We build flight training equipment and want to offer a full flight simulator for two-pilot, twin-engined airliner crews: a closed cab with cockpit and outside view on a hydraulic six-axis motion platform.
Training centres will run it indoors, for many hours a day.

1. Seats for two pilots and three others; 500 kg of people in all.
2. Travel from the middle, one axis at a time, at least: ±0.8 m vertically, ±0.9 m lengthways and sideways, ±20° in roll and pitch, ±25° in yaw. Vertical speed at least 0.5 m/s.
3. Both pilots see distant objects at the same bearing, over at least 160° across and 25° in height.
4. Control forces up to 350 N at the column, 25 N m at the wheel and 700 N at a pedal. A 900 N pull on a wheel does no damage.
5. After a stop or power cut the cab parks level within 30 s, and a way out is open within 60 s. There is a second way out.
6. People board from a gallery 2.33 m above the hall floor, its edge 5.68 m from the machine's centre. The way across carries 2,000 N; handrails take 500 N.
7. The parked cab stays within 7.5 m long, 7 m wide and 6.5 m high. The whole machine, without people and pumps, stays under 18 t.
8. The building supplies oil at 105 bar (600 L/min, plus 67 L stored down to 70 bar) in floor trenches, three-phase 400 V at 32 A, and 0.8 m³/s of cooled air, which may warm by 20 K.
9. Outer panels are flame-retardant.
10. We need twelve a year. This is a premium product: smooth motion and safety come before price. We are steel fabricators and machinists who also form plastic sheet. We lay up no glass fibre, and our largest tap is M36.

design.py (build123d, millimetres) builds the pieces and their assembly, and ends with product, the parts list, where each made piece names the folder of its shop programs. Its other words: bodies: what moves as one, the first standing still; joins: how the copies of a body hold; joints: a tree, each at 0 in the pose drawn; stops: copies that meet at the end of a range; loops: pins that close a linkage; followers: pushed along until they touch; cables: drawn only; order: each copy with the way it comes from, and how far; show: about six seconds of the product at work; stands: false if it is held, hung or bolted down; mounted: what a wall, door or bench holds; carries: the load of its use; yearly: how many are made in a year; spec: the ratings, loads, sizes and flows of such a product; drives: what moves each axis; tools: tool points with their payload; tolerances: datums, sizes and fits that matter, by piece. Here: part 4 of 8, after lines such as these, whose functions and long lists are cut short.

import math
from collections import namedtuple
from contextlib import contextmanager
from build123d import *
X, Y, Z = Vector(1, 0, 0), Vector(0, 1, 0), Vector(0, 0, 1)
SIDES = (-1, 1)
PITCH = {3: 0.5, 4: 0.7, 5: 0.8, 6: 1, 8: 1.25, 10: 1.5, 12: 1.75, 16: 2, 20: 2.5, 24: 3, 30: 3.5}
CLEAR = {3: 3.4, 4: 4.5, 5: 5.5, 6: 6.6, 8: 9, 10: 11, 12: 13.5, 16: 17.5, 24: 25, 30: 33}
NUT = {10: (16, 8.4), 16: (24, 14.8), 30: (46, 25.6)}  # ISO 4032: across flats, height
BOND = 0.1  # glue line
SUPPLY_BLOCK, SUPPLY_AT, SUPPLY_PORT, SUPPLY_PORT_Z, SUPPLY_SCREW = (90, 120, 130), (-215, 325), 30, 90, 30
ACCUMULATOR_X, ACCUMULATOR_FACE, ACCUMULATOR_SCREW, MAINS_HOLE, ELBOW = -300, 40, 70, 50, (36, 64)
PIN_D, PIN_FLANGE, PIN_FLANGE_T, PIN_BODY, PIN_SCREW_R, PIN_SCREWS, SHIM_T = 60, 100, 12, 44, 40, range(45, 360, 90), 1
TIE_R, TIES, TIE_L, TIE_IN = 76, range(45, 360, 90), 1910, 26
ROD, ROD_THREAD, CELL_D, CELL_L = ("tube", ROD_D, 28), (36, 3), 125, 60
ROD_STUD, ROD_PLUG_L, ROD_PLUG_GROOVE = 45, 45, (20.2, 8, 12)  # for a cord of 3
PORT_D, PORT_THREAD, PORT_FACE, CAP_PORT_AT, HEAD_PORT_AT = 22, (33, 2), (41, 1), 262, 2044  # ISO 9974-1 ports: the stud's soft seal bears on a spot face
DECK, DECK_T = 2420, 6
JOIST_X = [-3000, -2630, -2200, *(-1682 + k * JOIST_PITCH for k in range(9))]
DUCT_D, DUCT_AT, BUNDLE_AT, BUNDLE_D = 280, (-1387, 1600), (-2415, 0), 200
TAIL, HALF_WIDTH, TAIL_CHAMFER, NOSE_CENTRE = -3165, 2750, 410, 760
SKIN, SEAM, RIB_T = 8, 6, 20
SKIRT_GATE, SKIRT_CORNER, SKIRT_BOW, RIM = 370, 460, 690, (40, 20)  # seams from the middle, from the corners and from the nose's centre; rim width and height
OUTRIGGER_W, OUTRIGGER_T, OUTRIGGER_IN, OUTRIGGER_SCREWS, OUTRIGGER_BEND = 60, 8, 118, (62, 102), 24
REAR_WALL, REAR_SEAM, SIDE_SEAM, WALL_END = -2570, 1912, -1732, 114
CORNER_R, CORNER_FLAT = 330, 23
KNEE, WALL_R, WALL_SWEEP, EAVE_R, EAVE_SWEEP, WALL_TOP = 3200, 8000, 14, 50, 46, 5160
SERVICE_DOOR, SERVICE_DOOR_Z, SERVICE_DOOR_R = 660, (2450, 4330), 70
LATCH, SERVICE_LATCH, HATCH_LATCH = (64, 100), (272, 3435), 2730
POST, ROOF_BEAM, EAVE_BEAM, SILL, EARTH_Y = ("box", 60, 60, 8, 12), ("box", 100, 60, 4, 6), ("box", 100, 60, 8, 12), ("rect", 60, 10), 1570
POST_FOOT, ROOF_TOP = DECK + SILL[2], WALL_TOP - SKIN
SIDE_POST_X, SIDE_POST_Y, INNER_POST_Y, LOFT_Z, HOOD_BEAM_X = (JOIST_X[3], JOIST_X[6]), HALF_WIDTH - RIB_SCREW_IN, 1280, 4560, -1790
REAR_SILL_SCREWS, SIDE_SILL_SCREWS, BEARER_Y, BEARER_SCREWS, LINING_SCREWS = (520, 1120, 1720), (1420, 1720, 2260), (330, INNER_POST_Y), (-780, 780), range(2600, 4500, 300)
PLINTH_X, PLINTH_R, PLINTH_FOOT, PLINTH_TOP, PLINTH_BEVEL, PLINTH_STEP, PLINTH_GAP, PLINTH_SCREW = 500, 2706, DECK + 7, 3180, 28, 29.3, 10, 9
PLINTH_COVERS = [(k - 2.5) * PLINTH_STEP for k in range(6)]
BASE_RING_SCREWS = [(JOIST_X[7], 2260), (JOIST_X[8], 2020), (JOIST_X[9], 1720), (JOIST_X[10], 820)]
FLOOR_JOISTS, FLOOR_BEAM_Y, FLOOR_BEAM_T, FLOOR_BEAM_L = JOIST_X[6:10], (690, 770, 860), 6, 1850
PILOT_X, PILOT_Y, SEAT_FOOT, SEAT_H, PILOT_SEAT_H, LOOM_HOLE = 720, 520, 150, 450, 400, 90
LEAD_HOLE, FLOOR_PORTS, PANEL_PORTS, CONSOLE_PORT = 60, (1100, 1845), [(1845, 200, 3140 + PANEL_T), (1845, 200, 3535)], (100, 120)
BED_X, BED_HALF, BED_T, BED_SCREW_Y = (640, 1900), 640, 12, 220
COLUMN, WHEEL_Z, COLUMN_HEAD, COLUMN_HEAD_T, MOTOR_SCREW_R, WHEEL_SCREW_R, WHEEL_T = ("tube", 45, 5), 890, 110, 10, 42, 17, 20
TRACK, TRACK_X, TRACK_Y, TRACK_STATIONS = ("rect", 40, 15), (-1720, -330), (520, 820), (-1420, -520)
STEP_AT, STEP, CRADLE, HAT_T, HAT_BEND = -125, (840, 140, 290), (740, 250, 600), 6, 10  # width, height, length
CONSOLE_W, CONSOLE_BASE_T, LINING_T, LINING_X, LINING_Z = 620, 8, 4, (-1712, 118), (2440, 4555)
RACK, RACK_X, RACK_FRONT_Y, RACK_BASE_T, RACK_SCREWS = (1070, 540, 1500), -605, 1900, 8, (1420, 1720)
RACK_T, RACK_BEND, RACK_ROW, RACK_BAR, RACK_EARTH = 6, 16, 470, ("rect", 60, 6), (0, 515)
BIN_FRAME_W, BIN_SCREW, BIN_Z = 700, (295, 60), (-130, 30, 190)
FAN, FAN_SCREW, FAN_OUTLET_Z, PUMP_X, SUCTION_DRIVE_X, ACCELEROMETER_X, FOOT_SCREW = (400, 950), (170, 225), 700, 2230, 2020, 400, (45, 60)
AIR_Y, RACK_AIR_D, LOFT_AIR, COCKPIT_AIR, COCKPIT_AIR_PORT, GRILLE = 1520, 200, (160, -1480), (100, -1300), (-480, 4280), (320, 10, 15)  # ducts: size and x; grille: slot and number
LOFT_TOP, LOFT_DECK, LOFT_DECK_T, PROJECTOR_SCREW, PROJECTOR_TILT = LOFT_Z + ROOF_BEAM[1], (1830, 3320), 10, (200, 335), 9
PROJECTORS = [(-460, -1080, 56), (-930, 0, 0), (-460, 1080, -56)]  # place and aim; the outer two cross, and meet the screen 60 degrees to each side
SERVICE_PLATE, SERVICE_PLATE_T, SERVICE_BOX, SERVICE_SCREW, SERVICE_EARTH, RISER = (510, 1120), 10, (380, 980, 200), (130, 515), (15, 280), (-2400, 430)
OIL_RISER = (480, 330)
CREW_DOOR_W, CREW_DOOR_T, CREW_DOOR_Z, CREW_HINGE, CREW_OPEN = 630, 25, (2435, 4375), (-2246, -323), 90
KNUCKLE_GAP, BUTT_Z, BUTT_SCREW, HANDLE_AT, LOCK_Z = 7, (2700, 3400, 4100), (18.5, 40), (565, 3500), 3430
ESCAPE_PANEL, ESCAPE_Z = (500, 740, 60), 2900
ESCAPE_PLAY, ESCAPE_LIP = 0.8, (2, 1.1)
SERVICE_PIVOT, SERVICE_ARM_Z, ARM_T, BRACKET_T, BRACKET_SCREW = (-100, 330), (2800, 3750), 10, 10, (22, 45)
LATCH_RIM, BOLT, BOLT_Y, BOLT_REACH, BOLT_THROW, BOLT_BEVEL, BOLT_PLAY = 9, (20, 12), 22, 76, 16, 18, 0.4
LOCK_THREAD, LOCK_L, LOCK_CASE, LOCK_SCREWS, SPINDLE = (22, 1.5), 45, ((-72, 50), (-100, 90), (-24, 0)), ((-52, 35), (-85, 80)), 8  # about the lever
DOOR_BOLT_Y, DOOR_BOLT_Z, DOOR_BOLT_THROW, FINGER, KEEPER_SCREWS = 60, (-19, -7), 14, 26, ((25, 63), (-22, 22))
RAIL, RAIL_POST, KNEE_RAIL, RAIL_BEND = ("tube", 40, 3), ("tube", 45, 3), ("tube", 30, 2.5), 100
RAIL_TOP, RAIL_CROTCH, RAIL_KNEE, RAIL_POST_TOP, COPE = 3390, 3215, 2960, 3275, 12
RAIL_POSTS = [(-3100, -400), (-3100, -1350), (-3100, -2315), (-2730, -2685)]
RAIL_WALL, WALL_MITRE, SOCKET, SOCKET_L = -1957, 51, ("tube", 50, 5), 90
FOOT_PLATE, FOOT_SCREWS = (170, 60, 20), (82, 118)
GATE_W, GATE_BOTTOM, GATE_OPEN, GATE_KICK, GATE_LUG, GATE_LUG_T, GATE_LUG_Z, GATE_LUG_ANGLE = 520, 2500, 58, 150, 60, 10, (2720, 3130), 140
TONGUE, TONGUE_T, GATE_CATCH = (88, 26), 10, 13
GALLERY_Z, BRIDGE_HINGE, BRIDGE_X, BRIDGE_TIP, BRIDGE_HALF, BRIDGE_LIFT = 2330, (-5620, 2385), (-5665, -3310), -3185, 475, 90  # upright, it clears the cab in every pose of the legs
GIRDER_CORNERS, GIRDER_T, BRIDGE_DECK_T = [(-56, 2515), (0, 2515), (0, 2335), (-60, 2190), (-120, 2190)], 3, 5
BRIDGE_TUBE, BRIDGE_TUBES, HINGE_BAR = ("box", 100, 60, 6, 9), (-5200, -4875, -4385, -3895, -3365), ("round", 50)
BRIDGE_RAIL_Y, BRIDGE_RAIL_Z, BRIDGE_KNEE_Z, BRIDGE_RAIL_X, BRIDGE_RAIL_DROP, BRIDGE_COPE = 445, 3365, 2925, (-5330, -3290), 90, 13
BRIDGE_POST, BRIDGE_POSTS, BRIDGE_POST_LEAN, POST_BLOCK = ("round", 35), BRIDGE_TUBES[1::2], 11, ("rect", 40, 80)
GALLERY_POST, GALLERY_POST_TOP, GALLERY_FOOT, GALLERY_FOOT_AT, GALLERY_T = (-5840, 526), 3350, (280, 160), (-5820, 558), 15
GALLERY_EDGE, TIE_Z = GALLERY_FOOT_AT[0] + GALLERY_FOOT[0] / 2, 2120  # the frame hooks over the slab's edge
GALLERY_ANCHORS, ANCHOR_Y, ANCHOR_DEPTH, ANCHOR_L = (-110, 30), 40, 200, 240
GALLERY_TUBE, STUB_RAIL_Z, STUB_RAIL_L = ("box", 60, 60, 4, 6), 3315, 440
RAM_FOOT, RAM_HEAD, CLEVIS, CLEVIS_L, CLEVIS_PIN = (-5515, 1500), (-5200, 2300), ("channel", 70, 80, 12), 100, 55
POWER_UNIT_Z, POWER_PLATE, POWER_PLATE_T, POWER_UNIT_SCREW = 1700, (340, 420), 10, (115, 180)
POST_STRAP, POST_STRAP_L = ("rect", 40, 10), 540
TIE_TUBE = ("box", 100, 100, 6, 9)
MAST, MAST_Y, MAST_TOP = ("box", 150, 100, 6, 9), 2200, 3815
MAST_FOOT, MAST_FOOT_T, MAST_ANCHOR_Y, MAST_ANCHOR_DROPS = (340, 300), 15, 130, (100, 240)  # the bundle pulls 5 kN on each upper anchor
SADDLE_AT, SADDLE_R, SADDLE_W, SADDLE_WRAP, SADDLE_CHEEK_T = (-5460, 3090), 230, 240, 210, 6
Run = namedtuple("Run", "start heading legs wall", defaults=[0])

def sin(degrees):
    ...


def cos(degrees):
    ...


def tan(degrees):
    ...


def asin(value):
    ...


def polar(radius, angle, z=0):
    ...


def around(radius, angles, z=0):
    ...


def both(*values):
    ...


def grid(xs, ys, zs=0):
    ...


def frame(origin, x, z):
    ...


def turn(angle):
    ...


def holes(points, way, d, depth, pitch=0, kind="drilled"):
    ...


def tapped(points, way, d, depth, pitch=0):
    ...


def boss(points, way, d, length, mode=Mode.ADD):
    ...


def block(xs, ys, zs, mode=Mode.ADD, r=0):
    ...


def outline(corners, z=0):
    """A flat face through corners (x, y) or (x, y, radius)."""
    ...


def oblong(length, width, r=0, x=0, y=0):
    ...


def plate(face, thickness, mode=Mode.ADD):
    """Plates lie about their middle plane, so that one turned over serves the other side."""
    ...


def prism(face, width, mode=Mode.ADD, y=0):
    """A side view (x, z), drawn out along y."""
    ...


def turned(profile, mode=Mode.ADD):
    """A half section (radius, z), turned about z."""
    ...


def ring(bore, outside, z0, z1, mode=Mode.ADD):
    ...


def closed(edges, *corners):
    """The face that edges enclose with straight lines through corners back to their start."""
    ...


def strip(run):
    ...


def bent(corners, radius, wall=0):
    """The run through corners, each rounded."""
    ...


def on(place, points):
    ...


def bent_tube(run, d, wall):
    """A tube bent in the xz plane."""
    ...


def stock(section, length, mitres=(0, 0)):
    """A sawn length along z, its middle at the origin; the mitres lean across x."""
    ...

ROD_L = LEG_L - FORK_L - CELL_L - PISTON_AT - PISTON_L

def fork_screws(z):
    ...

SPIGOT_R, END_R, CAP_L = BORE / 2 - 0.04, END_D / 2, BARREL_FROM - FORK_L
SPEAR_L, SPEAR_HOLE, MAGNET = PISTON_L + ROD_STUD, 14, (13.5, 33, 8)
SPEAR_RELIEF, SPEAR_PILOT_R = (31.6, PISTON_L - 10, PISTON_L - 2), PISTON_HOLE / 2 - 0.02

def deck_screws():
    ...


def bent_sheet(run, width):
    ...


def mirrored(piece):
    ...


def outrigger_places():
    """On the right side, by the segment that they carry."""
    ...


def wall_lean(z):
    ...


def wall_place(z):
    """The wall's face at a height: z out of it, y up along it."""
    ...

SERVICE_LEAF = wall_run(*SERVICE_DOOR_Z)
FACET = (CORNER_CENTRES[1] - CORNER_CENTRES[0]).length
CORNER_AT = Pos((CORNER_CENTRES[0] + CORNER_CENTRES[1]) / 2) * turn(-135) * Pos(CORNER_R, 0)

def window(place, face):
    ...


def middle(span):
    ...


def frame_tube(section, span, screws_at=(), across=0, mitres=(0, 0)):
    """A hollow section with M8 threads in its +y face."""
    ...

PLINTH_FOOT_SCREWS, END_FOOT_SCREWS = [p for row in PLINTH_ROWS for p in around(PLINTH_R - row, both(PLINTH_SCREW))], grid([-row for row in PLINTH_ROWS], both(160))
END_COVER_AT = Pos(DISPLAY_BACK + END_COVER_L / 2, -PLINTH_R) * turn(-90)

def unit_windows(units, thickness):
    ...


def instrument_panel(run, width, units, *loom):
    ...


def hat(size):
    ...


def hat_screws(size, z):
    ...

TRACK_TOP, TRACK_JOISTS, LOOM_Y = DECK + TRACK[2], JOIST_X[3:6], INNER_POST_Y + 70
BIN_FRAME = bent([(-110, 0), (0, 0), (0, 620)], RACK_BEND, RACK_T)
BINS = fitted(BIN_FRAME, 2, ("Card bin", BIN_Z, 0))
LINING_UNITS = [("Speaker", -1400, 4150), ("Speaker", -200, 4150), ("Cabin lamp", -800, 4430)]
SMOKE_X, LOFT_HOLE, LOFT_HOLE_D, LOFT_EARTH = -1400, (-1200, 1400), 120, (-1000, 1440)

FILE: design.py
def make_rack_base():
    with BuildPart() as part:
        plate(oblong(RACK[0] + 12, RACK[1] + 12, 10, 0, RACK[1] / 2), RACK_BASE_T)
        holes(grid(both(*(x - RACK_X for x in JOIST_X[4:6])), [RACK_FRONT_Y - y for y in RACK_SCREWS], RACK_BASE_T / 2), -Z, CLEAR[10], RACK_BASE_T)
        tapped([(*RACK_EARTH, RACK_BASE_T / 2)], -Z, 6, RACK_BASE_T)
        tapped(grid(both(BIN_SCREW[0]), BIN_SCREW[1], RACK_BASE_T / 2), -Z, 8, RACK_BASE_T)
    return part.part


def make_rack_bar():
    """Stiffens the front between two rows of units."""
    with BuildPart() as part:
        stock(RACK_BAR, RACK[0] - 2 * RACK_BEND)
    return part.part


def make_bin_frame():
    return instrument_panel(BIN_FRAME, BIN_FRAME_W, BINS, grid(-BIN_SCREW[1], both(BIN_SCREW[0])), Z, CLEAR[8])


LINING_PORT = (TRACK_STATIONS[1] + CONSOLE_PORT[0], TRACK_TOP + CONSOLE_PORT[1], LEAD_HOLE)


def make_lining():
    with BuildPart() as part:
        block(LINING_X, LINING_Z, both(LINING_T / 2))
        unit_windows([(name, Pos(x, z, LINING_T / 2)) for name, x, z in LINING_UNITS], LINING_T)
        for k in range(1 - GRILLE[2], GRILLE[2], 2):
            plate(oblong(*GRILLE[:2], 4, DUCT_AT[0], DECK + FAN_OUTLET_Z + GRILLE[1] * k), LINING_T, Mode.SUBTRACT)
        holes([(*COCKPIT_AIR_PORT, LINING_T / 2)], -Z, COCKPIT_AIR[0] + 10, LINING_T)
        holes(grid(SIDE_POST_X, LINING_SCREWS, LINING_T / 2), -Z, CLEAR[8], LINING_T)
        holes([(*LINING_PORT[:2], LINING_T / 2)], -Z, LINING_PORT[2], LINING_T)
    return part.part


def make_bulkhead():
    with BuildPart() as part:
        block((INNER_POST_Y + POST[1] / 2, SIDE_POST_Y - POST[1] / 2), (POST_FOOT + 180, LOFT_Z), both(1))
    return part.part


def projector_places():
    return [Pos(x, y, LOFT_TOP + LOFT_DECK_T) * turn(aim) for x, y, aim in PROJECTORS]


def loft_screws(z):
    return grid([middle(SIDE_POST_X) + x for x in BEARER_SCREWS], both(*BEARER_Y), z)


def make_projector_deck():
    top = LOFT_DECK_T / 2
    with BuildPart() as part:
        plate(oblong(*LOFT_DECK, 20, middle(SIDE_POST_X)), LOFT_DECK_T)
        unit_windows([("Smoke detector", Pos(SMOKE_X, 0, top))], LOFT_DECK_T)
        holes(loft_screws(top), -Z, CLEAR[8], LOFT_DECK_T)
        holes([(*LOFT_HOLE, top)], -Z, LOFT_HOLE_D, LOFT_DECK_T)
        holes(grid(LOFT_AIR[1], both(AIR_Y), top), -Z, LOFT_AIR[0] + 10, LOFT_DECK_T)
        tapped([(*LOFT_EARTH, top)], -Z, 6, LOFT_DECK_T)
        tapped([(p.X, p.Y, top) for at in projector_places() for p in on(at * turn(90), hat_screws(CRADLE, 0))], -Z, 8, LOFT_DECK_T)
    return part.part


def make_projector_cradle():
    with BuildPart() as part:
        prism(strip(hat(CRADLE)), CRADLE[2])
        holes(hat_screws(CRADLE, 0), Z, CLEAR[8], HAT_T)
        holes(grid(both(PROJECTOR_SCREW[1]), both(PROJECTOR_SCREW[0]), CRADLE[1]), -Z, CLEAR[10], HAT_T)
    return part.part


def make_projector():
    """Three tubes, each with its lens, on a tilting base."""
    with BuildPart() as case:
        block(both(440), both(290), (0, 420), r=30)
        boss(grid(440, (-180, 0, 180), 210), X, 160, 130)
    with BuildPart() as part:
        block(both(PROJECTOR_SCREW[0] + 30), both(PROJECTOR_SCREW[1] + 20), (0, 15))
        block(both(160), both(240), (15, 190))
        add(Pos(0, 0, 140) * Rot(0, PROJECTOR_TILT, 0) * case.part)
        holes(grid(*map(both, PROJECTOR_SCREW)), Z, CLEAR[10], 15)
    return part.part


def fan_unit(side):
    """Over its opening in the deck. Its plenum has a spigot with a damper for rack, cabin, loft and cockpit."""
    half, height = FAN[0] / 2, FAN[1]
    y, lining = side * (AIR_Y - DUCT_AT[1]), DUCT_AT[1] - INNER_POST_Y + POST[1] / 2 - 2
    with BuildPart() as part:
        block(both(half), both(FAN_SCREW[1] + 20), (0, 4))
        block(both(half), both(half), (4, height))
        block(both(GRILLE[0] / 2 + 10), sorted((0, -side * lining)), [FAN_OUTLET_Z + k for k in both(GRILLE[1] * GRILLE[2] + 5)])
        boss([(0, y, FAN_OUTLET_Z)], X, RACK_AIR_D + 20, RACK_X - RACK[0] / 2 - DUCT_AT[0] - 2)
        for size, x in (LOFT_AIR, COCKPIT_AIR):
            boss([(x - DUCT_AT[0], y, height)], Z, size, 40)
        boss([Z * 0], Z, DUCT_D + 10, 60, Mode.SUBTRACT)
        holes(grid(*map(both, FAN_SCREW)), Z, CLEAR[6], 4)
    return part.part


def make_fan_unit():
    return fan_unit(1)


def make_exhaust_fan():
    return fan_unit(-1)


def foot_flange():
    block(both(FOOT_SCREW[0] + 15), both(FOOT_SCREW[1] + 15), (0, 4))
    holes(grid(*map(both, FOOT_SCREW)), Z, CLEAR[6], 4)


def make_vacuum_pump():
    with BuildPart() as part:
        foot_flange()
        block(both(40), both(35), (4, 90))
        boss([(-100, 0, 120)], X, 96, 180)
        boss([(70, 0, 120)], X, 220, 70)
    return part.part


def make_suction_drive():
    with BuildPart() as part:
        foot_flange()
        block(both(55), both(42), (2, 170), r=3)
    return part.part


def make_accelerometer():
    with BuildPart() as part:
        foot_flange()
        block(both(45), both(42), (2, 60), r=2)
    return part.part


def make_service_plate():
    top = SERVICE_PLATE_T / 2
    with BuildPart() as part:
        plate(oblong(*SERVICE_PLATE, 20), SERVICE_PLATE_T)
        holes(grid(RISER[0] - BUNDLE_AT[0], both(RISER[1]), top), -Z, LOOM_HOLE, SERVICE_PLATE_T)
        tapped(grid(*map(both, SERVICE_SCREW), top), -Z, 10, SERVICE_PLATE_T)
        tapped([(*SERVICE_EARTH, top)], -Z, 6, SERVICE_PLATE_T)
    return part.part


def make_service_box():
    length, width, height = SERVICE_BOX
    with BuildPart() as part:
        block(both(length / 2), both(SERVICE_SCREW[1] + 20), (0, 6))
        block(both(length / 2), both(width / 2), (6, height))
        holes(grid(*map(both, SERVICE_SCREW)), Z, CLEAR[10], 6)
    return part.part


DECK_PORTS = [(LOOM_HOLE, RISER), (LOOM_HOLE, OIL_RISER), (20, (RAIL_POSTS[0][0], -RAIL_POSTS[0][1] - 50))]


def deck_holes():
    """Of the right side; the left plates are the same ones turned over."""
    joist_screws = grid(FLOOR_JOISTS, -TRACK_Y[1]) + grid(FLOOR_JOISTS[1:], -BED_SCREW_Y)
    joist_screws += grid(TRACK_JOISTS, [-y for y in TRACK_Y]) + grid(JOIST_X[4:6], [-y for y in RACK_SCREWS])
    feet = on(Pos(STEP_AT, 0) * turn(90), hat_screws(STEP, 0)) + on(Pos(DUCT_AT[0], -DUCT_AT[1]), grid(*map(both, FAN_SCREW)))
    feet += [p + X * x for x in (PUMP_X, SUCTION_DRIVE_X, ACCELEROMETER_X) for p in grid(*map(both, FOOT_SCREW))]
    return [(holes, CLEAR[10], deck_screws() + rail_foot_screws() + frame_screws() + joist_screws), (holes, CLEAR[8], outrigger_screws()),
            (holes, DUCT_D + 10, grid(DUCT_AT[0], -DUCT_AT[1])), *((holes, d, grid(x, -y)) for d, (x, y) in DECK_PORTS),
            (holes, CLEAR[6], plinth_screws()), (tapped, 6, [p for p in feet if p.Y < 0])]


# ---------------------------------------------------------------- doors
def escape_outline(off):
    width, height, radius = ESCAPE_PANEL
    return oblong(width + 2 * off, height + 2 * off, radius + off)


DOOR_FACE, DOOR_MIDDLE = 1 - KNUCKLE_GAP, -KNUCKLE_GAP - CREW_DOOR_W / 2
LOCK_AT, LEVER_TURN = Pos(-HANDLE_AT[0], HANDLE_AT[1], DOOR_FACE - CREW_DOOR_T), round(asin(DOOR_BOLT_THROW / FINGER) - 0.1, 1)


def make_crew_door():
    """It hangs on the y axis, and z is its outside."""
    with BuildPart() as part:
        extrude(Pos(0, 0, DOOR_FACE) * oblong(CREW_DOOR_W, CREW_DOOR_Z[1] - CREW_DOOR_Z[0], 40, DOOR_MIDDLE, middle(CREW_DOOR_Z)), CREW_DOOR_T, dir=-Z)
        extrude(Pos(DOOR_MIDDLE, ESCAPE_Z, DOOR_FACE) * escape_outline(SEAM / 2), CREW_DOOR_T, dir=-Z, mode=Mode.SUBTRACT)
        holes([(-HANDLE_AT[0], HANDLE_AT[1], DOOR_FACE)], -Z, 14, CREW_DOOR_T)
        holes([(-HANDLE_AT[0], LOCK_Z, DOOR_FACE)], -Z, LOCK_THREAD[0] + 0.5, CREW_DOOR_T)
        holes(on(LOCK_AT, around(ROSE_SCREW_R, (45, 225), CREW_DOOR_T)), -Z, 2.8, 21)
        holes(grid(-KNUCKLE_GAP, [z + k for z in BUTT_Z for k in both(BUTT_SCREW[1])], -BUTT_SCREW[0]), -X, 2.8, 30)
        holes(on(LOCK_AT, grid(*LOCK_SCREWS)), Z, 2.8, 22)
    return part.part


def make_escape_panel():
    with BuildPart() as part:
        plate(escape_outline(-SEAM / 2), CREW_DOOR_T)
    return part.part


def make_escape_gasket():
    """Its web sits tight in the door and leaves the panel free. The thick lip lies inside; a push of 600 N folds the thin one over and drives the panel out."""
    with BuildPart() as part:
        for on_door, on_panel, z, height in ((0.5, -ESCAPE_PLAY, -CREW_DOOR_T / 2, CREW_DOOR_T), (6, 6, -CREW_DOOR_T / 2 - 3, 3), (ESCAPE_LIP[0], ESCAPE_LIP[0], CREW_DOOR_T / 2, ESCAPE_LIP[1])):
            extrude(Pos(0, 0, z) * (escape_outline(SEAM / 2 + on_door) - escape_outline(-SEAM / 2 - on_panel)), height, dir=Z)
    return part.part


ROSE_SCREW_R = 19


def make_hinge_frame_leaf():
    """About the hinge's axis z, with the reveal on -y."""
    with BuildPart() as part:
        block((0, 32), (-KNUCKLE_GAP, 2.5 - KNUCKLE_GAP), both(60))
        boss([Z * -60], Z, 14, 120)
        boss([Z * -20], Z, 14.4, 40.2, Mode.SUBTRACT)
        boss([Z * -60], Z, 7, 120)
        holes(grid(BUTT_SCREW[0], -KNUCKLE_GAP, both(BUTT_SCREW[1])), Y, 4.5, 2.5)
    return part.part


def countersunk(at, points):
    add([at * Pos(p) * Solid.make_cone(2, 4.05, 2.05, Plane(Z * -2.05)) for p in points], mode=Mode.SUBTRACT)


def make_hinge_door_leaf():
    with BuildPart() as part:
        block((7.5, 32), (KNUCKLE_GAP - 2.5, KNUCKLE_GAP), both(60))
        block((0, 8), (KNUCKLE_GAP - 2.5, KNUCKLE_GAP), both(20))
        boss([Z * -20], Z, 14, 40)
        boss([Z * -20], Z, 7.1, 40, Mode.SUBTRACT)
        holes(grid(BUTT_SCREW[0], KNUCKLE_GAP, both(BUTT_SCREW[1])), -Y, 4.3, 2.5)
        countersunk(frame((BUTT_SCREW[0], KNUCKLE_GAP - 2.5, 0), Z, -Y), grid(both(BUTT_SCREW[1]), 0))
    return part.part


def make_lever_rose():
    with BuildPart() as part:
        ring(16.1, 54, 0, 6)
        holes(around(ROSE_SCREW_R, (45, 225)), Z, 4.3, 6)
        countersunk(Pos(0, 0, 6), around(ROSE_SCREW_R, (45, 225)))
    return part.part


def make_lever_handle():
    with BuildPart() as part:
        boss([Z * 1], Z, 16, 6)
        boss([Z * 6.1], Z, 22, 50)
        boss([Z * 44], X, 19, 130)
        block(*[both(SPINDLE / 2 + 0.02)] * 2, (0, 32), Mode.SUBTRACT)
        tapped([(0, -11, 20)], Y, 6, 8)
    return part.part


def make_inner_lever():
    """With the finger that draws the bolt, and the square spindle for the outer lever."""
    back, front = DOOR_BOLT_Z
    with BuildPart() as part:
        block(*[both(SPINDLE / 2)] * 2, (back, CREW_DOOR_T + 30))
        boss([Z * -1], -Z, 16, 25)
        extrude(Pos(0, 0, back) * oblong(SPINDLE, FINGER, 0, 0, FINGER / 2), front - back, dir=Z)
        boss([(0, FINGER, back)], Z, SPINDLE, front - back)
        boss([Z * (LOCK_CASE[2][0] - 0.1)], -Z, 22, 50)
        boss([Z * (LOCK_CASE[2][0] - 38)], X, 19, 130)
    return part.part


def make_door_bolt():
    """Shot along -x; it slams shut over its bevel."""
    (back, front), tip = DOOR_BOLT_Z, LOCK_CASE[0][0] - DOOR_BOLT_THROW
    with BuildPart() as part:
        prism(outline([(25, back), (25, front), (tip, front), (tip, front - 0.5), (tip + DOOR_BOLT_THROW, back)]), BOLT[0], y=DOOR_BOLT_Y)
        block((SPINDLE / 2, 25), (FINGER - 10, DOOR_BOLT_Y), DOOR_BOLT_Z)
    return part.part


def make_lock_cylinder():
    with BuildPart() as part:
        turned([(0, -LOCK_L), (LOCK_THREAD[0] / 2, -LOCK_L), (LOCK_THREAD[0] / 2, 0), (24, 0), (22, 6), (0, 6)])
        block(both(1.5), both(8), (0, 6), Mode.SUBTRACT)
    return part.part


def make_door_lock():
    room, end = (DOOR_BOLT_Z[0] - 0.05, DOOR_BOLT_Z[1] + 0.05), 25 + DOOR_BOLT_THROW
    with BuildPart() as part:
        block(*LOCK_CASE)
        block((LOCK_CASE[0][0], end), [DOOR_BOLT_Y + k for k in both(BOLT[0] / 2 + 0.05)], room, Mode.SUBTRACT)
        block((SPINDLE / 2, end), (FINGER - 11, DOOR_BOLT_Y), room, Mode.SUBTRACT)
        swept = [(-SPINDLE / 2, FINGER + 8), (-SPINDLE / 2, 0), *(Vector(SPINDLE / 2, up).rotate(Axis.Z, -LEVER_TURN) for up in (0, FINGER + 16))]
        extrude(outline(swept, room[0]), room[1] - room[0], dir=Z, mode=Mode.SUBTRACT)
        holes([Z * 0], -Z, 16.06, -LOCK_CASE[2][0])
        tapped([Y * (LOCK_Z - HANDLE_AT[1])], -Z, LOCK_THREAD[0], 22, LOCK_THREAD[1])
        holes(grid(*LOCK_SCREWS), -Z, 4.3, -LOCK_CASE[2][0])
        countersunk(frame(Z * LOCK_CASE[2][0], X, -Z), [(p.X, -p.Y, 0) for p in grid(*LOCK_SCREWS)])
    return part.part


def make_door_keeper():
    """On the reveal, x from the hinges' axis inward: the bolt drops in behind its low block, and the lock's case stops against the high one"""
    catch, stop = (-LOCK_AT.position.Z - z for z in (DOOR_BOLT_Z[1] + BOLT_PLAY, LOCK_CASE[2][0]))
    with BuildPart() as part:
        prism(outline([(14, 0), (stop + 26, 0), (stop + 26, 32), (stop, 32), (stop, 1.5), (catch, 1.5), (catch, 12), (14, 12)]), 64)
        holes(grid(*KEEPER_SCREWS), Z, 4.5, 8)
        holes(grid(*KEEPER_SCREWS, 8), Z, 10, 24)
    return part.part


def reveal_screws():
    """In the plane of a rib; each door rib takes the hinges or the keeper."""
    axis = REAR_WALL - CREW_HINGE[0]
    return grid(axis - BUTT_SCREW[0], [z + k for z in BUTT_Z for k in both(BUTT_SCREW[1])]) + [Vector(axis - p.X, HANDLE_AT[1] + DOOR_BOLT_Y + p.Y) for p in grid(*KEEPER_SCREWS)]


def make_right_service_door():
    with BuildPart() as part:
        prism(strip(SERVICE_LEAF), SERVICE_DOOR)
        fillet([e for e in part.edges() if e.length < SKIN + 1 and e.center().Z > KNEE + 100], SERVICE_DOOR_R)
        window(wall_place(SERVICE_LATCH[1]), oblong(*(size + 2 * LATCH_RIM + 0.8 for size in LATCH), 0, -SERVICE_LATCH[0]))
    return part.part


def make_left_service_door():
    return mirrored(make_right_service_door())


BOLT_Z = (-SKIN - 1 - BOLT[1], -SKIN - 1)

def make_slam_latch():
    """It goes into the leaf from behind, up to its two ears."""
    width, height = (size / 2 + LATCH_RIM for size in LATCH)
    with BuildPart() as part:
        block(both(width), both(height), (-24, 3))
        block(both(width), both(height + 16), (-SKIN - 3.4, -SKIN - 0.38))
        block(both(LATCH[0] / 2 - 5), (-LATCH[1] / 2 + 5, -5), (-18, 3), Mode.SUBTRACT)
        block(both(width), [BOLT_Y + k for k in both(BOLT[0] / 2 + 0.05)], (BOLT_Z[0] - 0.05, BOLT_Z[1] + 0.05), Mode.SUBTRACT)
        block(both(BOLT_THROW / 2 + 6), [BOLT_Y + k for k in both(6.2)], (-24, BOLT_Z[0]), Mode.SUBTRACT)
    return part.part


def make_latch_bolt():
    """Shot along x; its bevel is longer than any strike reaches, so that it slams shut, and its knob draws it back from inside."""
    with BuildPart() as part:
        prism(outline([(-22, BOLT_Z[0]), (BOLT_REACH, BOLT_Z[0]), (BOLT_REACH, BOLT_Z[0] + 0.5), (BOLT_REACH - BOLT_BEVEL, BOLT_Z[1]), (-22, BOLT_Z[1])]), BOLT[0])
        block((BOLT_THROW / 2 - 6, BOLT_THROW / 2 + 6), both(6), (-44, BOLT_Z[0]))
    return part.part


def make_latch_keeper():
    """Bonded inside the corner panel with the door shut, which sets the latch's play."""
    top, back = on(wall_place(SERVICE_LATCH[1]), grid(0, BOLT_Y + RIB_T / 2, (-SKIN, BOLT_Z[0])))
    hook, tip = back.X - BOLT_PLAY, -SERVICE_DOOR / 2 - SEAM - 1
    seat = [Vector(-CORNER_R, -FACET / 2) + polar(CORNER_R + top.X - 1.6 * BOND, -angle) for angle in (1.5, 8, 14)]
    with BuildPart() as part:
        plate(closed([Edge.make_three_point_arc(*seat)], (hook - 15, seat[-1].Y), (hook - 15, tip), (hook, tip), (hook, seat[0].Y)), RIB_T)
    return part.part


def door_arm(z):
    """Bonded across the leaf, which opens inward; its tip closes against the jamb."""
    face = wall_place(z + ARM_T + 1).position.X - SKIN / cos(wall_lean(z)) - 0.1
    x, y = SERVICE_PIVOT
    with BuildPart() as part:
        plate(outline([(face, -SERVICE_DOOR / 2 - 13), (face, y - 10), (x + 15, y + 18, 10), (x - 18, y + 18, 16), (x - 18, y - 60), (face - 30, -SERVICE_DOOR / 2 - 8, 10)]), ARM_T)
        holes([(x, y, ARM_T / 2)], -Z, 12.3, ARM_T)
    return part.part


def make_lower_door_arm():
    return door_arm(SERVICE_ARM_Z[0])


def make_upper_door_arm():
    return door_arm(SERVICE_ARM_Z[1])


SERVICE_AXIS = on(CORNER_AT, [SERVICE_PIVOT])[0]
BRACKET_REACH = SIDE_SEAM - RIB_T - SERVICE_AXIS.X
HINGE_BRACKET = bent([(-22, 0), (BRACKET_REACH, 0), (BRACKET_REACH, -70)], 30, -BRACKET_T)


def hinge_bracket_screws():
    return grid([-HALF_WIDTH - SERVICE_AXIS.Y + k for k in both(BRACKET_SCREW[0])], [z - BRACKET_SCREW[1] for z in SERVICE_ARM_Z])


def make_hinge_bracket():
    with BuildPart() as part:
        prism(strip(HINGE_BRACKET), 74)
        tapped([Z * 0], -Z, 10, BRACKET_T)
        tapped(grid(BRACKET_REACH, both(BRACKET_SCREW[0]), -BRACKET_SCREW[1]), -X, 8, BRACKET_T)
    return part.part


# ---------------------------------------------------------------- walkway rail; a bay runs along x from the axis of one post
BAYS = [(Vector(b) - Vector(a)).length for a, b in zip(RAIL_POSTS, RAIL_POSTS[1:])]
RIB_BAY = SIDE_SEAM + RIB_T - RAIL_POSTS[-1][0]  # both rails pass through the corner panel and end in the two ribs behind it
WALL_BAY, RISE, RAIL_FOOT = RAIL_WALL - RAIL_POSTS[-1][0], RAIL_TOP - RAIL_CROTCH, DECK + FOOT_PLATE[2]
HOOP_START = [(COPE * cos(45), RAIL_CROTCH + COPE * sin(45)), (RISE, RAIL_TOP)]


def hoop_end(span):
    return [(span - x, z) for x, z in HOOP_START[::-1]]


GATE_HOOP = bent([(0, RAIL_FOOT), (0, RAIL_CROTCH), (RISE, RAIL_TOP), *hoop_end(BAYS[0])], RAIL_BEND)
REAR_HOOP, CORNER_HOOP = (bent(HOOP_START + hoop_end(span), RAIL_BEND) for span in BAYS[1:])
WALL_RAIL = bent([*HOOP_START, (RIB_BAY, RAIL_TOP)], RAIL_BEND)
GATE_FRAME = bent([(0, GATE_BOTTOM), (0, RAIL_TOP - 130), (130, RAIL_TOP), (GATE_W - 130, RAIL_TOP), (GATE_W, RAIL_TOP - 130), (GATE_W, GATE_BOTTOM)], RAIL_BEND)


def hoop(run, posts):
    """Its ends are notched to the posts with a hole saw."""
    with BuildPart() as part:
        bent_tube(run, *RAIL[1:])
        if posts:
            holes(grid(posts, 0, RAIL_CROTCH + 70), -Z, RAIL_POST[1], 90, kind="notched")
    return part.part


def make_gate_hoop():
    return hoop(GATE_HOOP, [BAYS[0]])


def make_rear_hoop():
    return hoop(REAR_HOOP, [0, BAYS[1]])


def make_corner_hoop():
    return hoop(CORNER_HOOP, [0, BAYS[2]])


def make_wall_rail():
    return hoop(WALL_RAIL, [0])


def make_gate_frame():
    return hoop(GATE_FRAME, [])


def knee_rail(span, *posts):
    """With one post only, its other end sits in the wall."""
    length = span - COPE * len(posts)
    with BuildPart() as part:
        stock(KNEE_RAIL, length)
        for end, post in zip(SIDES, posts):
            holes([(0, KNEE_RAIL[1] / 2 + 1, end * (length / 2 + COPE))], -Y, post[1], KNEE_RAIL[1] + 2, kind="notched")
    return part.part


def make_first_knee_rail():
    return knee_rail(BAYS[0], RAIL, RAIL_POST)


def make_rear_knee_rail():
    return knee_rail(BAYS[1], RAIL_POST, RAIL_POST)


def make_corner_knee_rail():
    return knee_rail(BAYS[2], RAIL_POST, RAIL_POST)


def make_wall_knee_rail():
    return knee_rail(RIB_BAY, RAIL_POST)


def make_gate_knee_rail():
    return knee_rail(GATE_W, RAIL, RAIL)


def make_rail_post():
    with BuildPart() as part:
        stock(RAIL_POST, RAIL_POST_TOP - RAIL_FOOT)
    return part.part


def make_rail_socket():
    with BuildPart() as part:
        stock(SOCKET, SOCKET_L, (0, WALL_MITRE))
    return part.part


def make_rail_foot():
    length, width, thickness = FOOT_PLATE
    with BuildPart() as part:
        plate(oblong(length, width, 10, length / 2 - 30), thickness)
        holes(grid(FOOT_SCREWS, 0, thickness / 2), -Z, CLEAR[10], thickness)
    return part.part


def gate_lug(feature, d):
    with BuildPart() as part:
        plate(outline([(-17, -17, 16), (GATE_LUG - 12, -17), (GATE_LUG - 12, 17), (-17, 17, 16)]), GATE_LUG_T)
        boss([(GATE_LUG, 0, -GATE_LUG_T)], Z, RAIL[1] + 0.2, 2 * GATE_LUG_T, Mode.SUBTRACT)
        feature([Z * GATE_LUG_T / 2], -Z, d, GATE_LUG_T)
    return part.part


def make_post_lug():
    return gate_lug(tapped, 10)


def make_gate_lug():
    return gate_lug(holes, 12.3)


def make_kick_plate():
    with BuildPart() as part:
        plate(oblong(GATE_W - RAIL[1], GATE_KICK), 3)
    return part.part


def make_gate_tongue():
    with BuildPart() as part:
        plate(oblong(*TONGUE, 2), TONGUE_T)
    return part.part


GATE_PIVOT = Vector(RAIL_POSTS[0]) + polar(GATE_LUG, GATE_LUG_ANGLE)
STRIKER_L = -RAIL_POSTS[0][1] - GATE_PIVOT.Y - GATE_LUG - GATE_W
GATE_CATCH_SCREWS = grid(-4, [k - STRIKER_L for k in both(24)])


def make_gate_striker():
    """About the left gate post."""
    with BuildPart() as part:
        plate(outline([(-17, -12), (-22, -STRIKER_L - 36, 6), (14, -STRIKER_L - 36, 6), (17, -12)]), GATE_LUG_T)
        boss([Z * -GATE_LUG_T], Z, RAIL[1] + 0.2, 2 * GATE_LUG_T, Mode.SUBTRACT)
        tapped([p + Z * GATE_LUG_T / 2 for p in GATE_CATCH_SCREWS], -Z, 5, GATE_LUG_T)
    return part.part


TONGUE_X = GATE_PIVOT.X + RAIL[1] / 2 - RAIL_POSTS[0][0]
GATE_BOLT_AT = frame((TONGUE_X - BOLT_PLAY + BOLT_Z[0], TONGUE[0] / 2 - STRIKER_L - GATE_CATCH + BOLT_REACH, 15), -Y, -X)


def make_gate_lock():
    """The gate's tongue shuts against its block, and the bolt shoots across behind it; the knob faces the walkway."""
    mouth = BOLT_REACH - GATE_CATCH - 6
    with BuildPart() as guide:
        block((-41, mouth), both(15), (-24, -3))
        block((mouth - 22, mouth), both(15), (-45, -3))
        block((-41, mouth), both(BOLT[0] / 2 + 0.05), (BOLT_Z[0] - 0.05, BOLT_Z[1] + 0.05), Mode.SUBTRACT)
        block(both(BOLT_THROW / 2 + 6), both(6.2), (-24, BOLT_Z[0]), Mode.SUBTRACT)
    with BuildPart() as part:
        block((TONGUE_X + TONGUE_T, 12), (-STRIKER_L - 32, GATE_BOLT_AT.position.Y - mouth + 22), (0, 30))
        add(GATE_BOLT_AT * guide.part)
        holes(GATE_CATCH_SCREWS, Z, CLEAR[5], 30)
    return part.part


def rail_foot_screws():
    return [Vector(x + k, y) for x, y in RAIL_POSTS for k in FOOT_SCREWS]


def plinth_screws():
    return on(END_COVER_AT, END_FOOT_SCREWS) + [p for a in PLINTH_COVERS if a < 0 for p in on(Pos(PLINTH_X, 0) * turn(a), PLINTH_FOOT_SCREWS)]


def outrigger_screws():
    return [p for places in outrigger_places().values() for at in places for p in on(at, grid([-x for x in OUTRIGGER_SCREWS], 0))]


def frame_screws():
    return grid(JOIST_X[2], [-y for y in REAR_SILL_SCREWS]) + grid(SIDE_POST_X, [-y for y in SIDE_SILL_SCREWS]) + [Vector(x, -y) for x, y in BASE_RING_SCREWS]


# ---------------------------------------------------------------- drawbridge
GIRDER = bent(GIRDER_CORNERS, 11, -GIRDER_T)
GIRDER_TOP, BRIDGE_INSIDE = GIRDER_CORNERS[0][1], BRIDGE_HALF - GIRDER_T
BRIDGE_RAIL = bent([(BRIDGE_RAIL_X[0], BRIDGE_RAIL_Z), (BRIDGE_RAIL_X[1], BRIDGE_RAIL_Z), (BRIDGE_RAIL_X[1] + BRIDGE_RAIL_DROP, BRIDGE_RAIL_Z - BRIDGE_RAIL_DROP)], RAIL_BEND)
BRIDGE_POST_L, BRIDGE_KNEE = (BRIDGE_RAIL_Z - RAIL[1] / 2 - GIRDER_TOP) / cos(BRIDGE_POST_LEAN), ("tube", 26.9, 2.6)
HINGE_BAR_L, RAM_L = 2 * (GALLERY_POST[1] - 30 - GALLERY_T) - 1, math.dist(RAM_FOOT, RAM_HEAD)
RAM_LIFTED = Vector(BRIDGE_HINGE) + (Vector(RAM_HEAD) - Vector(BRIDGE_HINGE)).rotate(Axis.Z, BRIDGE_LIFT)
RAM_STROKE = round((RAM_LIFTED - Vector(RAM_FOOT)).length - RAM_L)
SADDLE = Run((SADDLE_R, 0), 90, [(SADDLE_R, SADDLE_WRAP)], 3)


def make_right_girder():
    with BuildPart() as part:
        prism(strip(GIRDER), BRIDGE_X[1] - BRIDGE_X[0])
        holes([(0, BRIDGE_HINGE[0] - middle(BRIDGE_X), BRIDGE_HINGE[1])], -X, HINGE_BAR[1] + 0.2, GIRDER_T)
    return part.part


def make_left_girder():
    return mirrored(make_right_girder())


def make_bridge_tube():
    return frame_tube(BRIDGE_TUBE, both(BRIDGE_INSIDE))


def make_hinge_bar():
    with BuildPart() as part:
        stock(HINGE_BAR, HINGE_BAR_L)
        for end in SIDES:
            tapped([Z * end * HINGE_BAR_L / 2], Z * -end, 16, 30)
    return part.part


def make_bridge_deck():
    corners = [(BRIDGE_HINGE[0], BRIDGE_INSIDE, 0), (BRIDGE_X[1], BRIDGE_INSIDE, 0), (BRIDGE_X[1], SKIRT_GATE - 20, 10), (BRIDGE_TIP, SKIRT_GATE - 20, 20)]
    with BuildPart() as part:
        plate(outline([(x, s * y, r) for s in SIDES for x, y, r in corners[::-s]]), BRIDGE_DECK_T)
    return part.part


def make_bridge_rail():
    return hoop(BRIDGE_RAIL, [])


def make_bridge_post():
    with BuildPart() as part:
        stock(BRIDGE_POST, BRIDGE_POST_L, (-BRIDGE_POST_LEAN, -BRIDGE_POST_LEAN))
    return part.part


def make_post_block():
    """Under the girder's flange, it leads a post's moment into the cross tube"""
    with BuildPart() as part:
        stock(POST_BLOCK, GIRDER_TOP - GIRDER_T - DECK)
    return part.part


KNEE_POSTS = [x - (BRIDGE_KNEE_Z - GIRDER_TOP) * tan(BRIDGE_POST_LEAN) for x in BRIDGE_POSTS]
KNEE_SPANS = list(zip([BRIDGE_RAIL_X[0] + 20, *(x + BRIDGE_COPE for x in KNEE_POSTS)], [*(x - BRIDGE_COPE for x in KNEE_POSTS), BRIDGE_RAIL_X[1] - 20]))


def bridge_knee(span):
    """Notched to the posts that it meets; y points up."""
    down = Vector(0, -cos(BRIDGE_POST_LEAN), sin(BRIDGE_POST_LEAN))
    posts = [Z * (x - middle(span)) - down * 20 for x in KNEE_POSTS if span[0] - 2 * BRIDGE_COPE < x < span[1] + 2 * BRIDGE_COPE]
    with BuildPart() as part:
        stock(BRIDGE_KNEE, span[1] - span[0])
        holes(posts, down, BRIDGE_POST[1], 40, kind="notched")
    return part.part


def make_rear_bridge_knee():
    return bridge_knee(KNEE_SPANS[0])


def make_middle_bridge_knee():
    return bridge_knee(KNEE_SPANS[1])


def make_front_bridge_knee():
    return bridge_knee(KNEE_SPANS[2])


def make_gallery_foot():
    with BuildPart() as part:
        plate(oblong(*GALLERY_FOOT, 10), GALLERY_T)
        holes(grid(GALLERY_ANCHORS, ANCHOR_Y, GALLERY_T / 2), -Z, CLEAR[16], GALLERY_T)
    return part.part


def mast_anchors(z):
    return grid(both(MAST_ANCHOR_Y), [MAST_FOOT[1] / 2 - drop for drop in MAST_ANCHOR_DROPS], z)


def make_mast_foot():
    with BuildPart() as part:
        plate(oblong(*MAST_FOOT, 10), MAST_FOOT_T)
        holes(mast_anchors(MAST_FOOT_T / 2), -Z, CLEAR[16], MAST_FOOT_T)
    return part.part


def make_gallery_post():
    return frame_tube(GALLERY_TUBE, (GALLERY_Z + GALLERY_T, GALLERY_POST_TOP))


def make_hinge_gusset():
    """About the hinge's axis."""
    foot, back, post = GALLERY_Z + GALLERY_T - BRIDGE_HINGE[1], GALLERY_FOOT_AT[0] - GALLERY_FOOT[0] / 2 + 10 - BRIDGE_HINGE[0], GALLERY_POST[0] - BRIDGE_HINGE[0]
    edge, bottom = GALLERY_EDGE - BRIDGE_HINGE[0], TIE_Z - TIE_TUBE[2] / 2 - 10 - BRIDGE_HINGE[1]
    with BuildPart() as part:
        plate(outline([(back, foot), (edge, foot), (edge, bottom, 8), (-edge, bottom, 8), (-edge, 70, 50), (post + 60, 90, 20), (post + 20, 240), (post - 30, 240)]), GALLERY_T)
        holes([Z * GALLERY_T / 2], -Z, 25, GALLERY_T, kind="reamed")
    return part.part


def make_hinge_bush():
    with BuildPart() as part:
        turned([(10.02, 0), (12, 0), (12.52, 1), (12.52, GALLERY_T), (10.02, GALLERY_T)])
    return part.part


def make_stub_rail():
    with BuildPart() as part:
        stock(RAIL, STUB_RAIL_L)
    return part.part


def make_gallery_anchor():
    with BuildPart() as part:
        boss([Z * -ANCHOR_DEPTH], Z, 16, ANCHOR_L)
    return part.part


def make_post_strap():
    with BuildPart() as part:
        stock(POST_STRAP, POST_STRAP_L)
    return part.part


def make_power_unit_plate():
    with BuildPart() as part:
        plate(oblong(*POWER_PLATE, 10), POWER_PLATE_T)
        tapped(grid(*map(both, POWER_UNIT_SCREW), POWER_PLATE_T / 2), -Z, 10, POWER_PLATE_T)
    return part.part


def make_bridge_power_unit():
    """Tank, valve block with its hand lever, motor and accumulator on a back plate; y points up."""
    with BuildPart() as part:
        block(*(both(s + 15) for s in POWER_UNIT_SCREW), (0, 6))
        block(both(95), (-195, -40), (6, 170), r=5)
        block(both(125), (-45, 30), (6, 160), r=3)
        boss([(52, 30, 85)], Y, 100, 210)
        boss([(-52, 30, 85)], Y, 100, 320)
        boss([(60, -10, 160)], Z, 24, 40)
        boss([(60, -10, 188)], -Y, 16, 220)
        holes(grid(*map(both, POWER_UNIT_SCREW)), Z, CLEAR[10], 6)
    return part.part


def make_ram_clevis():
    with BuildPart() as part:
        stock(CLEVIS, CLEVIS_L)
        holes([(CLEVIS[1] / 2, CLEVIS_PIN, 0)], -X, 20, CLEVIS[3], kind="reamed")
        tapped([(-CLEVIS[1] / 2, CLEVIS_PIN, 0)], X, 16, CLEVIS[3])
    return part.part


def ram_eye(z):
    width = CLEVIS[1] - 2 * CLEVIS[3] - 1
    boss([(0, -width / 2, z)], Y, 44, width)
    holes([(0, -width / 2, z)], Y, 20.04, width)


def make_ram_barrel():
    with BuildPart() as part:
        boss([Z * 15], Z, 30, 45)
        boss([Z * 60], Z, 62, RAM_L - 150)
        block((25, 70), both(25), (90, 170), r=3)
        boss([Z * (RAM_L - RAM_STROKE - 200)], Z, 50, RAM_STROKE + 40, Mode.SUBTRACT)
        boss([Z * (RAM_L - 170)], Z, 28.06, 100, Mode.SUBTRACT)
        ram_eye(0)
    return part.part


def make_ram_rod():
    with BuildPart() as part:
        boss([Z * (RAM_L - RAM_STROKE - 200)], Z, 49.94, 40)
        boss([Z * (RAM_L - 15)], -Z, 28, RAM_STROKE + 150)
        ram_eye(RAM_L)
    return part.part


HANGER_X, HANGER_Z = RAM_FOOT[0] - CLEVIS_PIN - TIE_TUBE[1] / 2, (RAM_FOOT[1] - 70, TIE_Z - TIE_TUBE[2] / 2)


def make_gallery_tie():
    return frame_tube(TIE_TUBE, both(GALLERY_POST[1] - 30 - GALLERY_T))


def make_ram_hanger():
    return frame_tube(TIE_TUBE, HANGER_Z)


def make_mast():
    return frame_tube(MAST, (GALLERY_Z - MAST_FOOT[1], MAST_TOP))


def make_saddle():
    return bent_sheet(SADDLE, SADDLE_W)


def make_saddle_cheek():
    with BuildPart() as part:
        Cylinder(SADDLE_R + 40, SADDLE_CHEEK_T)
    return part.part


# ---------------------------------------------------------------- the parts list
STEEL, C45, ALLOY, SHEET_ALU, PLATE_ALU = "structural steel S355", "steel C45", "alloy steel 42CrMo4", "aluminium 5052-H32", "aluminium 6061-T6"
CLADDING, SECTION_ALU = "ABS V0", "aluminium 6063-T6"
CREAM, WHITE, GREY, SLATE, BLACK = "#d6d4ce paint", "#dfe0e2 paint", "#8e9290 paint", "#4a4c52 paint", "#1e1e20 paint"


def made(material, finish, **more):
    return {"material": material, "finish": finish, **more}


def bought(what, material, finish, grams, *threads, **more):
    return {"bought": what, "material": material, "finish": finish, "grams": grams, **({"threads": list(threads)} if threads else {}), **more}


def thread(male, d, pitch, start, end):
    return {"male": male, "d": d, "pitch": pitch, "from": start, "to": end}


THROTTLE, GEAR_LEVER, TILLER = "throttle quadrant with friction brakes and autothrottle 28 V 80 W", "landing gear lever with detents 28 V 5 W", "nose wheel tiller with friction brake and sensor 28 V 1 W"
PILOT_SEAT = "pilot's seat with harness and height adjustment, on locking rails"
DOOR_LOCK, GATE_LOCK = "rim lock with sprung latch bolt, whose inside lever always opens it", "gate slam lock 5 kN with sprung bolt, knob and safety contact 24 V 0.01 A"
PIECES = {
    "Floor plate": made(STEEL, "#38383a paint"),
    "Floor flange": made(STEEL, "#9a9a90 paint"),
    "Anchor stud": bought("resin anchor stud M30 grade 8.8", C45, "zinc steel", 530, thread(True, 30, 3.5, Z * 0, Z * 96)),
    "Anchor washer": made(STEEL, "#9a9a90 paint"),
    "Nut M30": bought("hexagon nut M30 grade 8", C45, "zinc steel", 230, thread(False, 30, 3.5, Z * 0, Z * NUT[30][1])),
    "Dowel 16x50": {"bought": "ISO2338 16x50"},
    "Supply block": made(C45, GREY),
    "Accumulator": bought("diaphragm accumulator 4 L 210 bar with safety block", STEEL, SLATE, 24000, thread(False, *PORT_THREAD, *grid((ACCUMULATOR_FACE - PORT_FACE[1], ACCUMULATOR_FACE - 24), 0, SUPPLY_PORT_Z))),
    "Boot": made("fabric", "#77747a fabric"),
    "Block base": made(STEEL, GREY),
    "Block web": made(STEEL, GREY),
    "Block cheek": made(STEEL, GREY),
    "Joint pin": made(ALLOY, "blackened steel"),
    "Pin shim": made("stainless steel 304", "stainless steel"),
    "Cross": made(ALLOY, "blackened steel"),
    "Bearing cup": bought("tapered roller bearing 33010, 50 x 80 x 24, with sealing ring", "bearing steel 100Cr6", "steel", 150),
    "Bearing cone": bought("tapered roller bearing 33010, 50 x 80 x 24, with sealing ring", "bearing steel 100Cr6", "steel", 300),
    "Grease nipple": bought("grease nipple DIN 71412 M10x1", C45, "zinc steel", 8, thread(True, 10, 1, Z * 0, Z * -6)),
    "Fork": made(STEEL, "#77747a paint"),
    "Cap": made(C45, GREY, threads=[thread(False, 16, PITCH[16], p, p - Z * (TIE_IN + 4)) for p in around(TIE_R, TIES, CAP_L)]),
    "Head": made(C45, GREY),
    "Gland": made(C45, GREY),
    "Rod guide": made("phosphor bronze", "bronze"),
    "Magnet holder": made("phosphor bronze", "bronze"),
    "Piston": made("cast iron", "steel"),
    "Spear": made(ALLOY, "steel", threads=[thread(True, *ROD_THREAD, Z * SPEAR_RELIEF[2], Z * SPEAR_L)]),
    "Barrel": made(STEEL, "#9ea3a5 paint"),
    "Rod": made("hardened shaft steel", "chrome", threads=[thread(False, *ROD_THREAD, Z * end * ROD_L / 2, Z * end * (ROD_L / 2 - 55)) for end in SIDES]),
    "Tie rod": bought(f"threaded rod M16 x {TIE_L} grade 10.9", ALLOY, "zinc steel", 2540, thread(True, 16, PITCH[16], Z * 0, Z * -TIE_L)),
    "Nut M16": {"bought": "ISO4032 M16"},  # class 10, drawn to 60 kN
    "Rod plug": made(C45, "steel"),
    "Lock screw": bought("set screw with dog point ISO 4028, M10 x 30", ALLOY, "blackened steel", 15, thread(True, 10, PITCH[10], Z * 6, Z * 30)),
    **{f"Dowel {size}": {"bought": f"ISO2338 {size}"} for size in ("8x24", "8x80")},
    "Back-up ring": bought("back-up ring 101.8 x 110 x 1.7, polyester elastomer 55 Shore D, for oil to 500 bar", "TPE", "#c8702a plastic", 3),
    "Rod seal": bought("low-friction rod seal 80 x 90 x 6.3 NBR", "rubber NBR", "black rubber", 9),
    "Wiper": bought("press-in rod wiper 80 x 90 x 5 NBR", "rubber NBR", "black rubber", 12),
    "Ring magnet": bought("position magnet, ring 33 x 13.5 x 8", "PA6", "black plastic", 14),
    "Position sensor": bought("magnetostrictive position sensor 1550 mm, 24 V 0.1 A, 350 bar, with face seal", "stainless steel 304", "stainless steel", 900, thread(True, 18, 1.5, Z * 0, Z * 24)),
    "Load cell": bought("load cell 150 kN with spanner flats, pin hole and amplifier, 24 V 0.04 A", ALLOY, "stainless steel", 5200, thread(True, *ROD_THREAD, Z * CELL_L, Z * (CELL_L + ROD_STUD)),
                        *(thread(False, 12, PITCH[12], p, p + Z * 22) for p in fork_screws(0))),
    "Manifold": made(C45, GREY),
    "Port block": made(C45, GREY),
    "Feed pipe": made(STEEL, "zinc steel"),
    "Drain pipe": made("stainless steel 316", "stainless steel"),
    "Pipe stay": made("acetal (POM)", "#e4e0d2 plastic"),
    "Pipe union": bought("cutting-ring union ISO 8434 30S, M33x2 with soft seal", C45, "brass", 380, thread(True, *PORT_THREAD, Z * -PORT_FACE[1], Z * -17)),
    "Hose elbow": bought("swivel hose elbow DN25 on a stud M33x2 with soft seal", C45, "brass", 620, thread(True, *PORT_THREAD, Z * -PORT_FACE[1], Z * -17)),
    "Drain elbow": bought("adjustable cutting-ring elbow 22L, M16x1.5", C45, "brass", 220, thread(True, 16, 1.5, Z * 0, Z * -12)),
    "Plug M27": bought("port plug with seal M27x2", C45, "zinc steel", 65, thread(True, 27, 2, Z * 0, Z * -11)),
    "Plug M20": bought("port plug with seal M20x1.5", C45, "zinc steel", 35, thread(True, 20, 1.5, Z * 0, Z * -11)),
    "Plug M14": bought("port plug with seal M14x1.5", C45, "zinc steel", 18, thread(True, 14, 1.5, Z * 0, Z * -11)),
    "Servo valve": bought("jet-pipe servo valve 300 L/min at 70 bar drop with its O-rings, 2:1 spool that centres shut, coil 1000 ohm 8 mA", PLATE_ALU, "#d5d5d8 paint", 4500),
    "Abort valve": bought("solenoid cartridge valve, normally open, with flow regulator 40 L/min, 24 V 20 W", C45, "#24364e paint", 550, thread(True, 22, 1.5, Z * 0, Z * -14)),
    "Retract valve": bought("solenoid cartridge valve, normally open, with check valve, 24 V 20 W", C45, "#24364e paint", 550, thread(True, 22, 1.5, Z * 0, Z * -14)),
    "Relief valve": bought("relief cartridge valve 140 bar", C45, "brass", 320, thread(True, 22, 1.5, Z * 0, Z * -14)),
    "Rod relief valve": bought("direct-acting relief cartridge valve 115 bar, 160 L/min", C45, "brass", 320, thread(True, 22, 1.5, Z * 0, Z * -14)),
    "Shut-off valve": bought("sandwich shut-off valve ISO 10372 size 06 with its O-rings, 350 L/min, spring-closed in A and B within 0.1 s, pilot solenoid 24 V 8 W", C45, "#24364e paint", 4800),
    "Junction box": made(PLATE_ALU, "aluminium"),
    "Junction lid": made(SHEET_ALU, "aluminium"),
    "Servo board": made("FR4", "green plastic"),
    "Cable gland": {"bought": "GLAND M12"},
    **{name: made(STEEL, SLATE) for name in ("Node plate", "Lifting lug", "Cross beam", "Diagonal beam", "Side beam", "Tail beam", "Nose beam", "Wing beam", "Tail joist", "Walkway joist",
                                             "Joist", "Column joist", "Pedal joist", "Mirror joist", "Nose joist")},
    **{name: made(SHEET_ALU, "#85857f paint") for name in ("Walkway deck", "Cabin deck", "Cockpit deck", "Nose deck")},
    **{name: made(CLADDING, WHITE) for name in ("Gate skirt", "Rear skirt", "Corner skirt", "Short skirt", "Long skirt", "Plaque", "Right shoulder skirt", "Left shoulder skirt",
                                             "Bow skirt", "Stem skirt", "Walkway rim", "Side rim", "Nose rim", "Kick panel")},
    **{name: made(CLADDING, CREAM) for name in ("Hatch panel", "Rear panel", "Upper panel", "Door head panel", "Top panel", "Wide top panel", "Low side panel", "Side panel",
                                             "Side top panel", "Right corner panel", "Left corner panel", "Corner top panel", "Rear rib", "Side rib", "Door rib", "Soffit", "Transom",
                                             "Right hood", "Left hood", "Rear ledge", "Side ledge", "Shell gore", "Shell tail", "Dome gore", "Dome tail", "Dome roof",
                                             "Lower end plate", "Upper end plate", "Rear stringer", "Side stringer")},
    **{name: made(CLADDING, "#484b55 paint") for name in ("Plinth cover", "Plinth end cover", "Plinth foot", "End cover foot")},
    **{name: made(STEEL, SLATE) for name in ("Rear sill", "Side sill", "Wall post", "Inner post", "Rear roof beam", "Hood beam", "Eave beam", "Roof tie", "Loft beam", "Loft bearer")},
    **{name: made(SHEET_ALU, BLACK) for name in ("Display rib", "End rib", "Base ring", "Lower mirror rim", "Suction rim", "Upper mirror rim", "Screen ring", "Mirror cheek",
                                                 "Shell rib cap", "Dome rib cap")},
    **{name: made("fabric", "#4a4a50 fabric") for name in ("Side band", "Nose band", "Band end")},
    **{name: made("fabric", "#141628 fabric") for name in ("Gaiter", "Roof gaiter")},
    "Light seal": made("foam", "black rubber"),
    "Outrigger": made(STEEL, "zinc steel"),
    "Hood cleat": made(SHEET_ALU, "aluminium"),
    "Hood rafter": made(SECTION_ALU, "aluminium"),
    **{name: made(SECTION_ALU, BLACK) for name in ("Dome spar", "Dome ridge")},
    "Plinth spacer": made(PLATE_ALU, "aluminium"),
    "Mirror film": bought("aluminised polyester mirror film 0.025, from the roll in one piece, with edge tape", "PET", "chrome", 800),
    "Screen gore": made("acrylic", "#eeeeea plastic"),
    "Depth sensor": bought("ultrasonic distance sensor M18, 24 V 0.03 A", "brass C360", "nickel", 60, thread(True, 18, 1, Z * 0, Z * 40)),
    "Door lamp": bought("flush warning sign lamp 24 V 5 W", "PC", "#7c7268 plastic", 350),
    "Paddle latch": bought("flush paddle latch 82 x 118", "PA6-GF30", "black plastic", 160),
    **{name: made("mild steel S235", SLATE) for name in ("Floor beam", "Cockpit floor", "Floor hatch", "Seat track", "Bulkhead", "Service plate")},
    **{name: made(STEEL, SLATE) for name in ("Long floor bearer", "Short floor bearer", "Control bed", "Shaft stand", "Loader post", "Loader lug", "Column foot", "Column guard", "Column", "Column head",
                                             "Rudder shaft", "Rudder crank", "Rudder bar", "Pedal", "Step", "Projector cradle")},
    **{name: made("mild steel S235", GREY) for name in ("Console base", "Console cheek", "Console face", "Console back", "Rack front", "Rack base", "Rack bar", "Bin frame")},
    **{name: made(SHEET_ALU, "#a39583 paint") for name in ("Cockpit sill", "Cockpit arch", "Cockpit side", "Side window frame", "Side brow", "Cockpit nose", "Windshield frame", "Front brow",
                                                           "Cockpit roof", "Main panel", "Overhead panel", "Pedestal", "Pedestal cheek", "Lining")},
    **{name: made(SHEET_ALU, BLACK) for name in ("Glareshield", "Control wheel", "Projector deck", "Partition")},
    **{name: made("acrylic", "clear") for name in ("Aft pane", "Side pane", "Windshield")},
    "Column shaft": made(ALLOY, "steel"),
    "Bin cover": made(SHEET_ALU, "aluminium"),
    "Interface card": made("FR4", "green plastic"),
    **{f"Spring pin 12x{length}": bought(f"heavy slotted pin ISO 8752 12 x {length}", "spring steel", "blackened steel", round(0.56 * length)) for length in (50, 80)},
    "Earth lug": bought("crimped ring lug M6 for 10 mm2", "copper", "nickel", 8),
    "Bearing housing": bought("two-bolt flange bearing unit, bore 30, for M10 screws 116.5 apart", "cast iron", "#24364e paint", 620),
    "Bearing insert": bought("two-bolt flange bearing unit, bore 30, for M10 screws 116.5 apart", "bearing steel 100Cr6", "steel", 320, thread(False, 6, PITCH[6], (0, 22.5, 37), (0, 15, 37))),
    "Trunnion housing": bought("two-bolt flange bearing unit, bore 50, for M16 screws 157 apart", "cast iron", "#24364e paint", 1400),
    "Trunnion insert": bought("two-bolt flange bearing unit, bore 50, for M16 screws 157 apart", "bearing steel 100Cr6", "steel", 800, thread(False, 10, PITCH[10], (0, 31.5, 47), (0, 25, 47))),
    "Wheel motor": bought("geared torque motor with encoder and torque sensor, 48 V 200 W, 30 N m", PLATE_ALU, BLACK, 2200,
                          *(thread(False, 6, PITCH[6], p, p - Z * 12) for p in around(MOTOR_SCREW_R, PIN_SCREWS))),
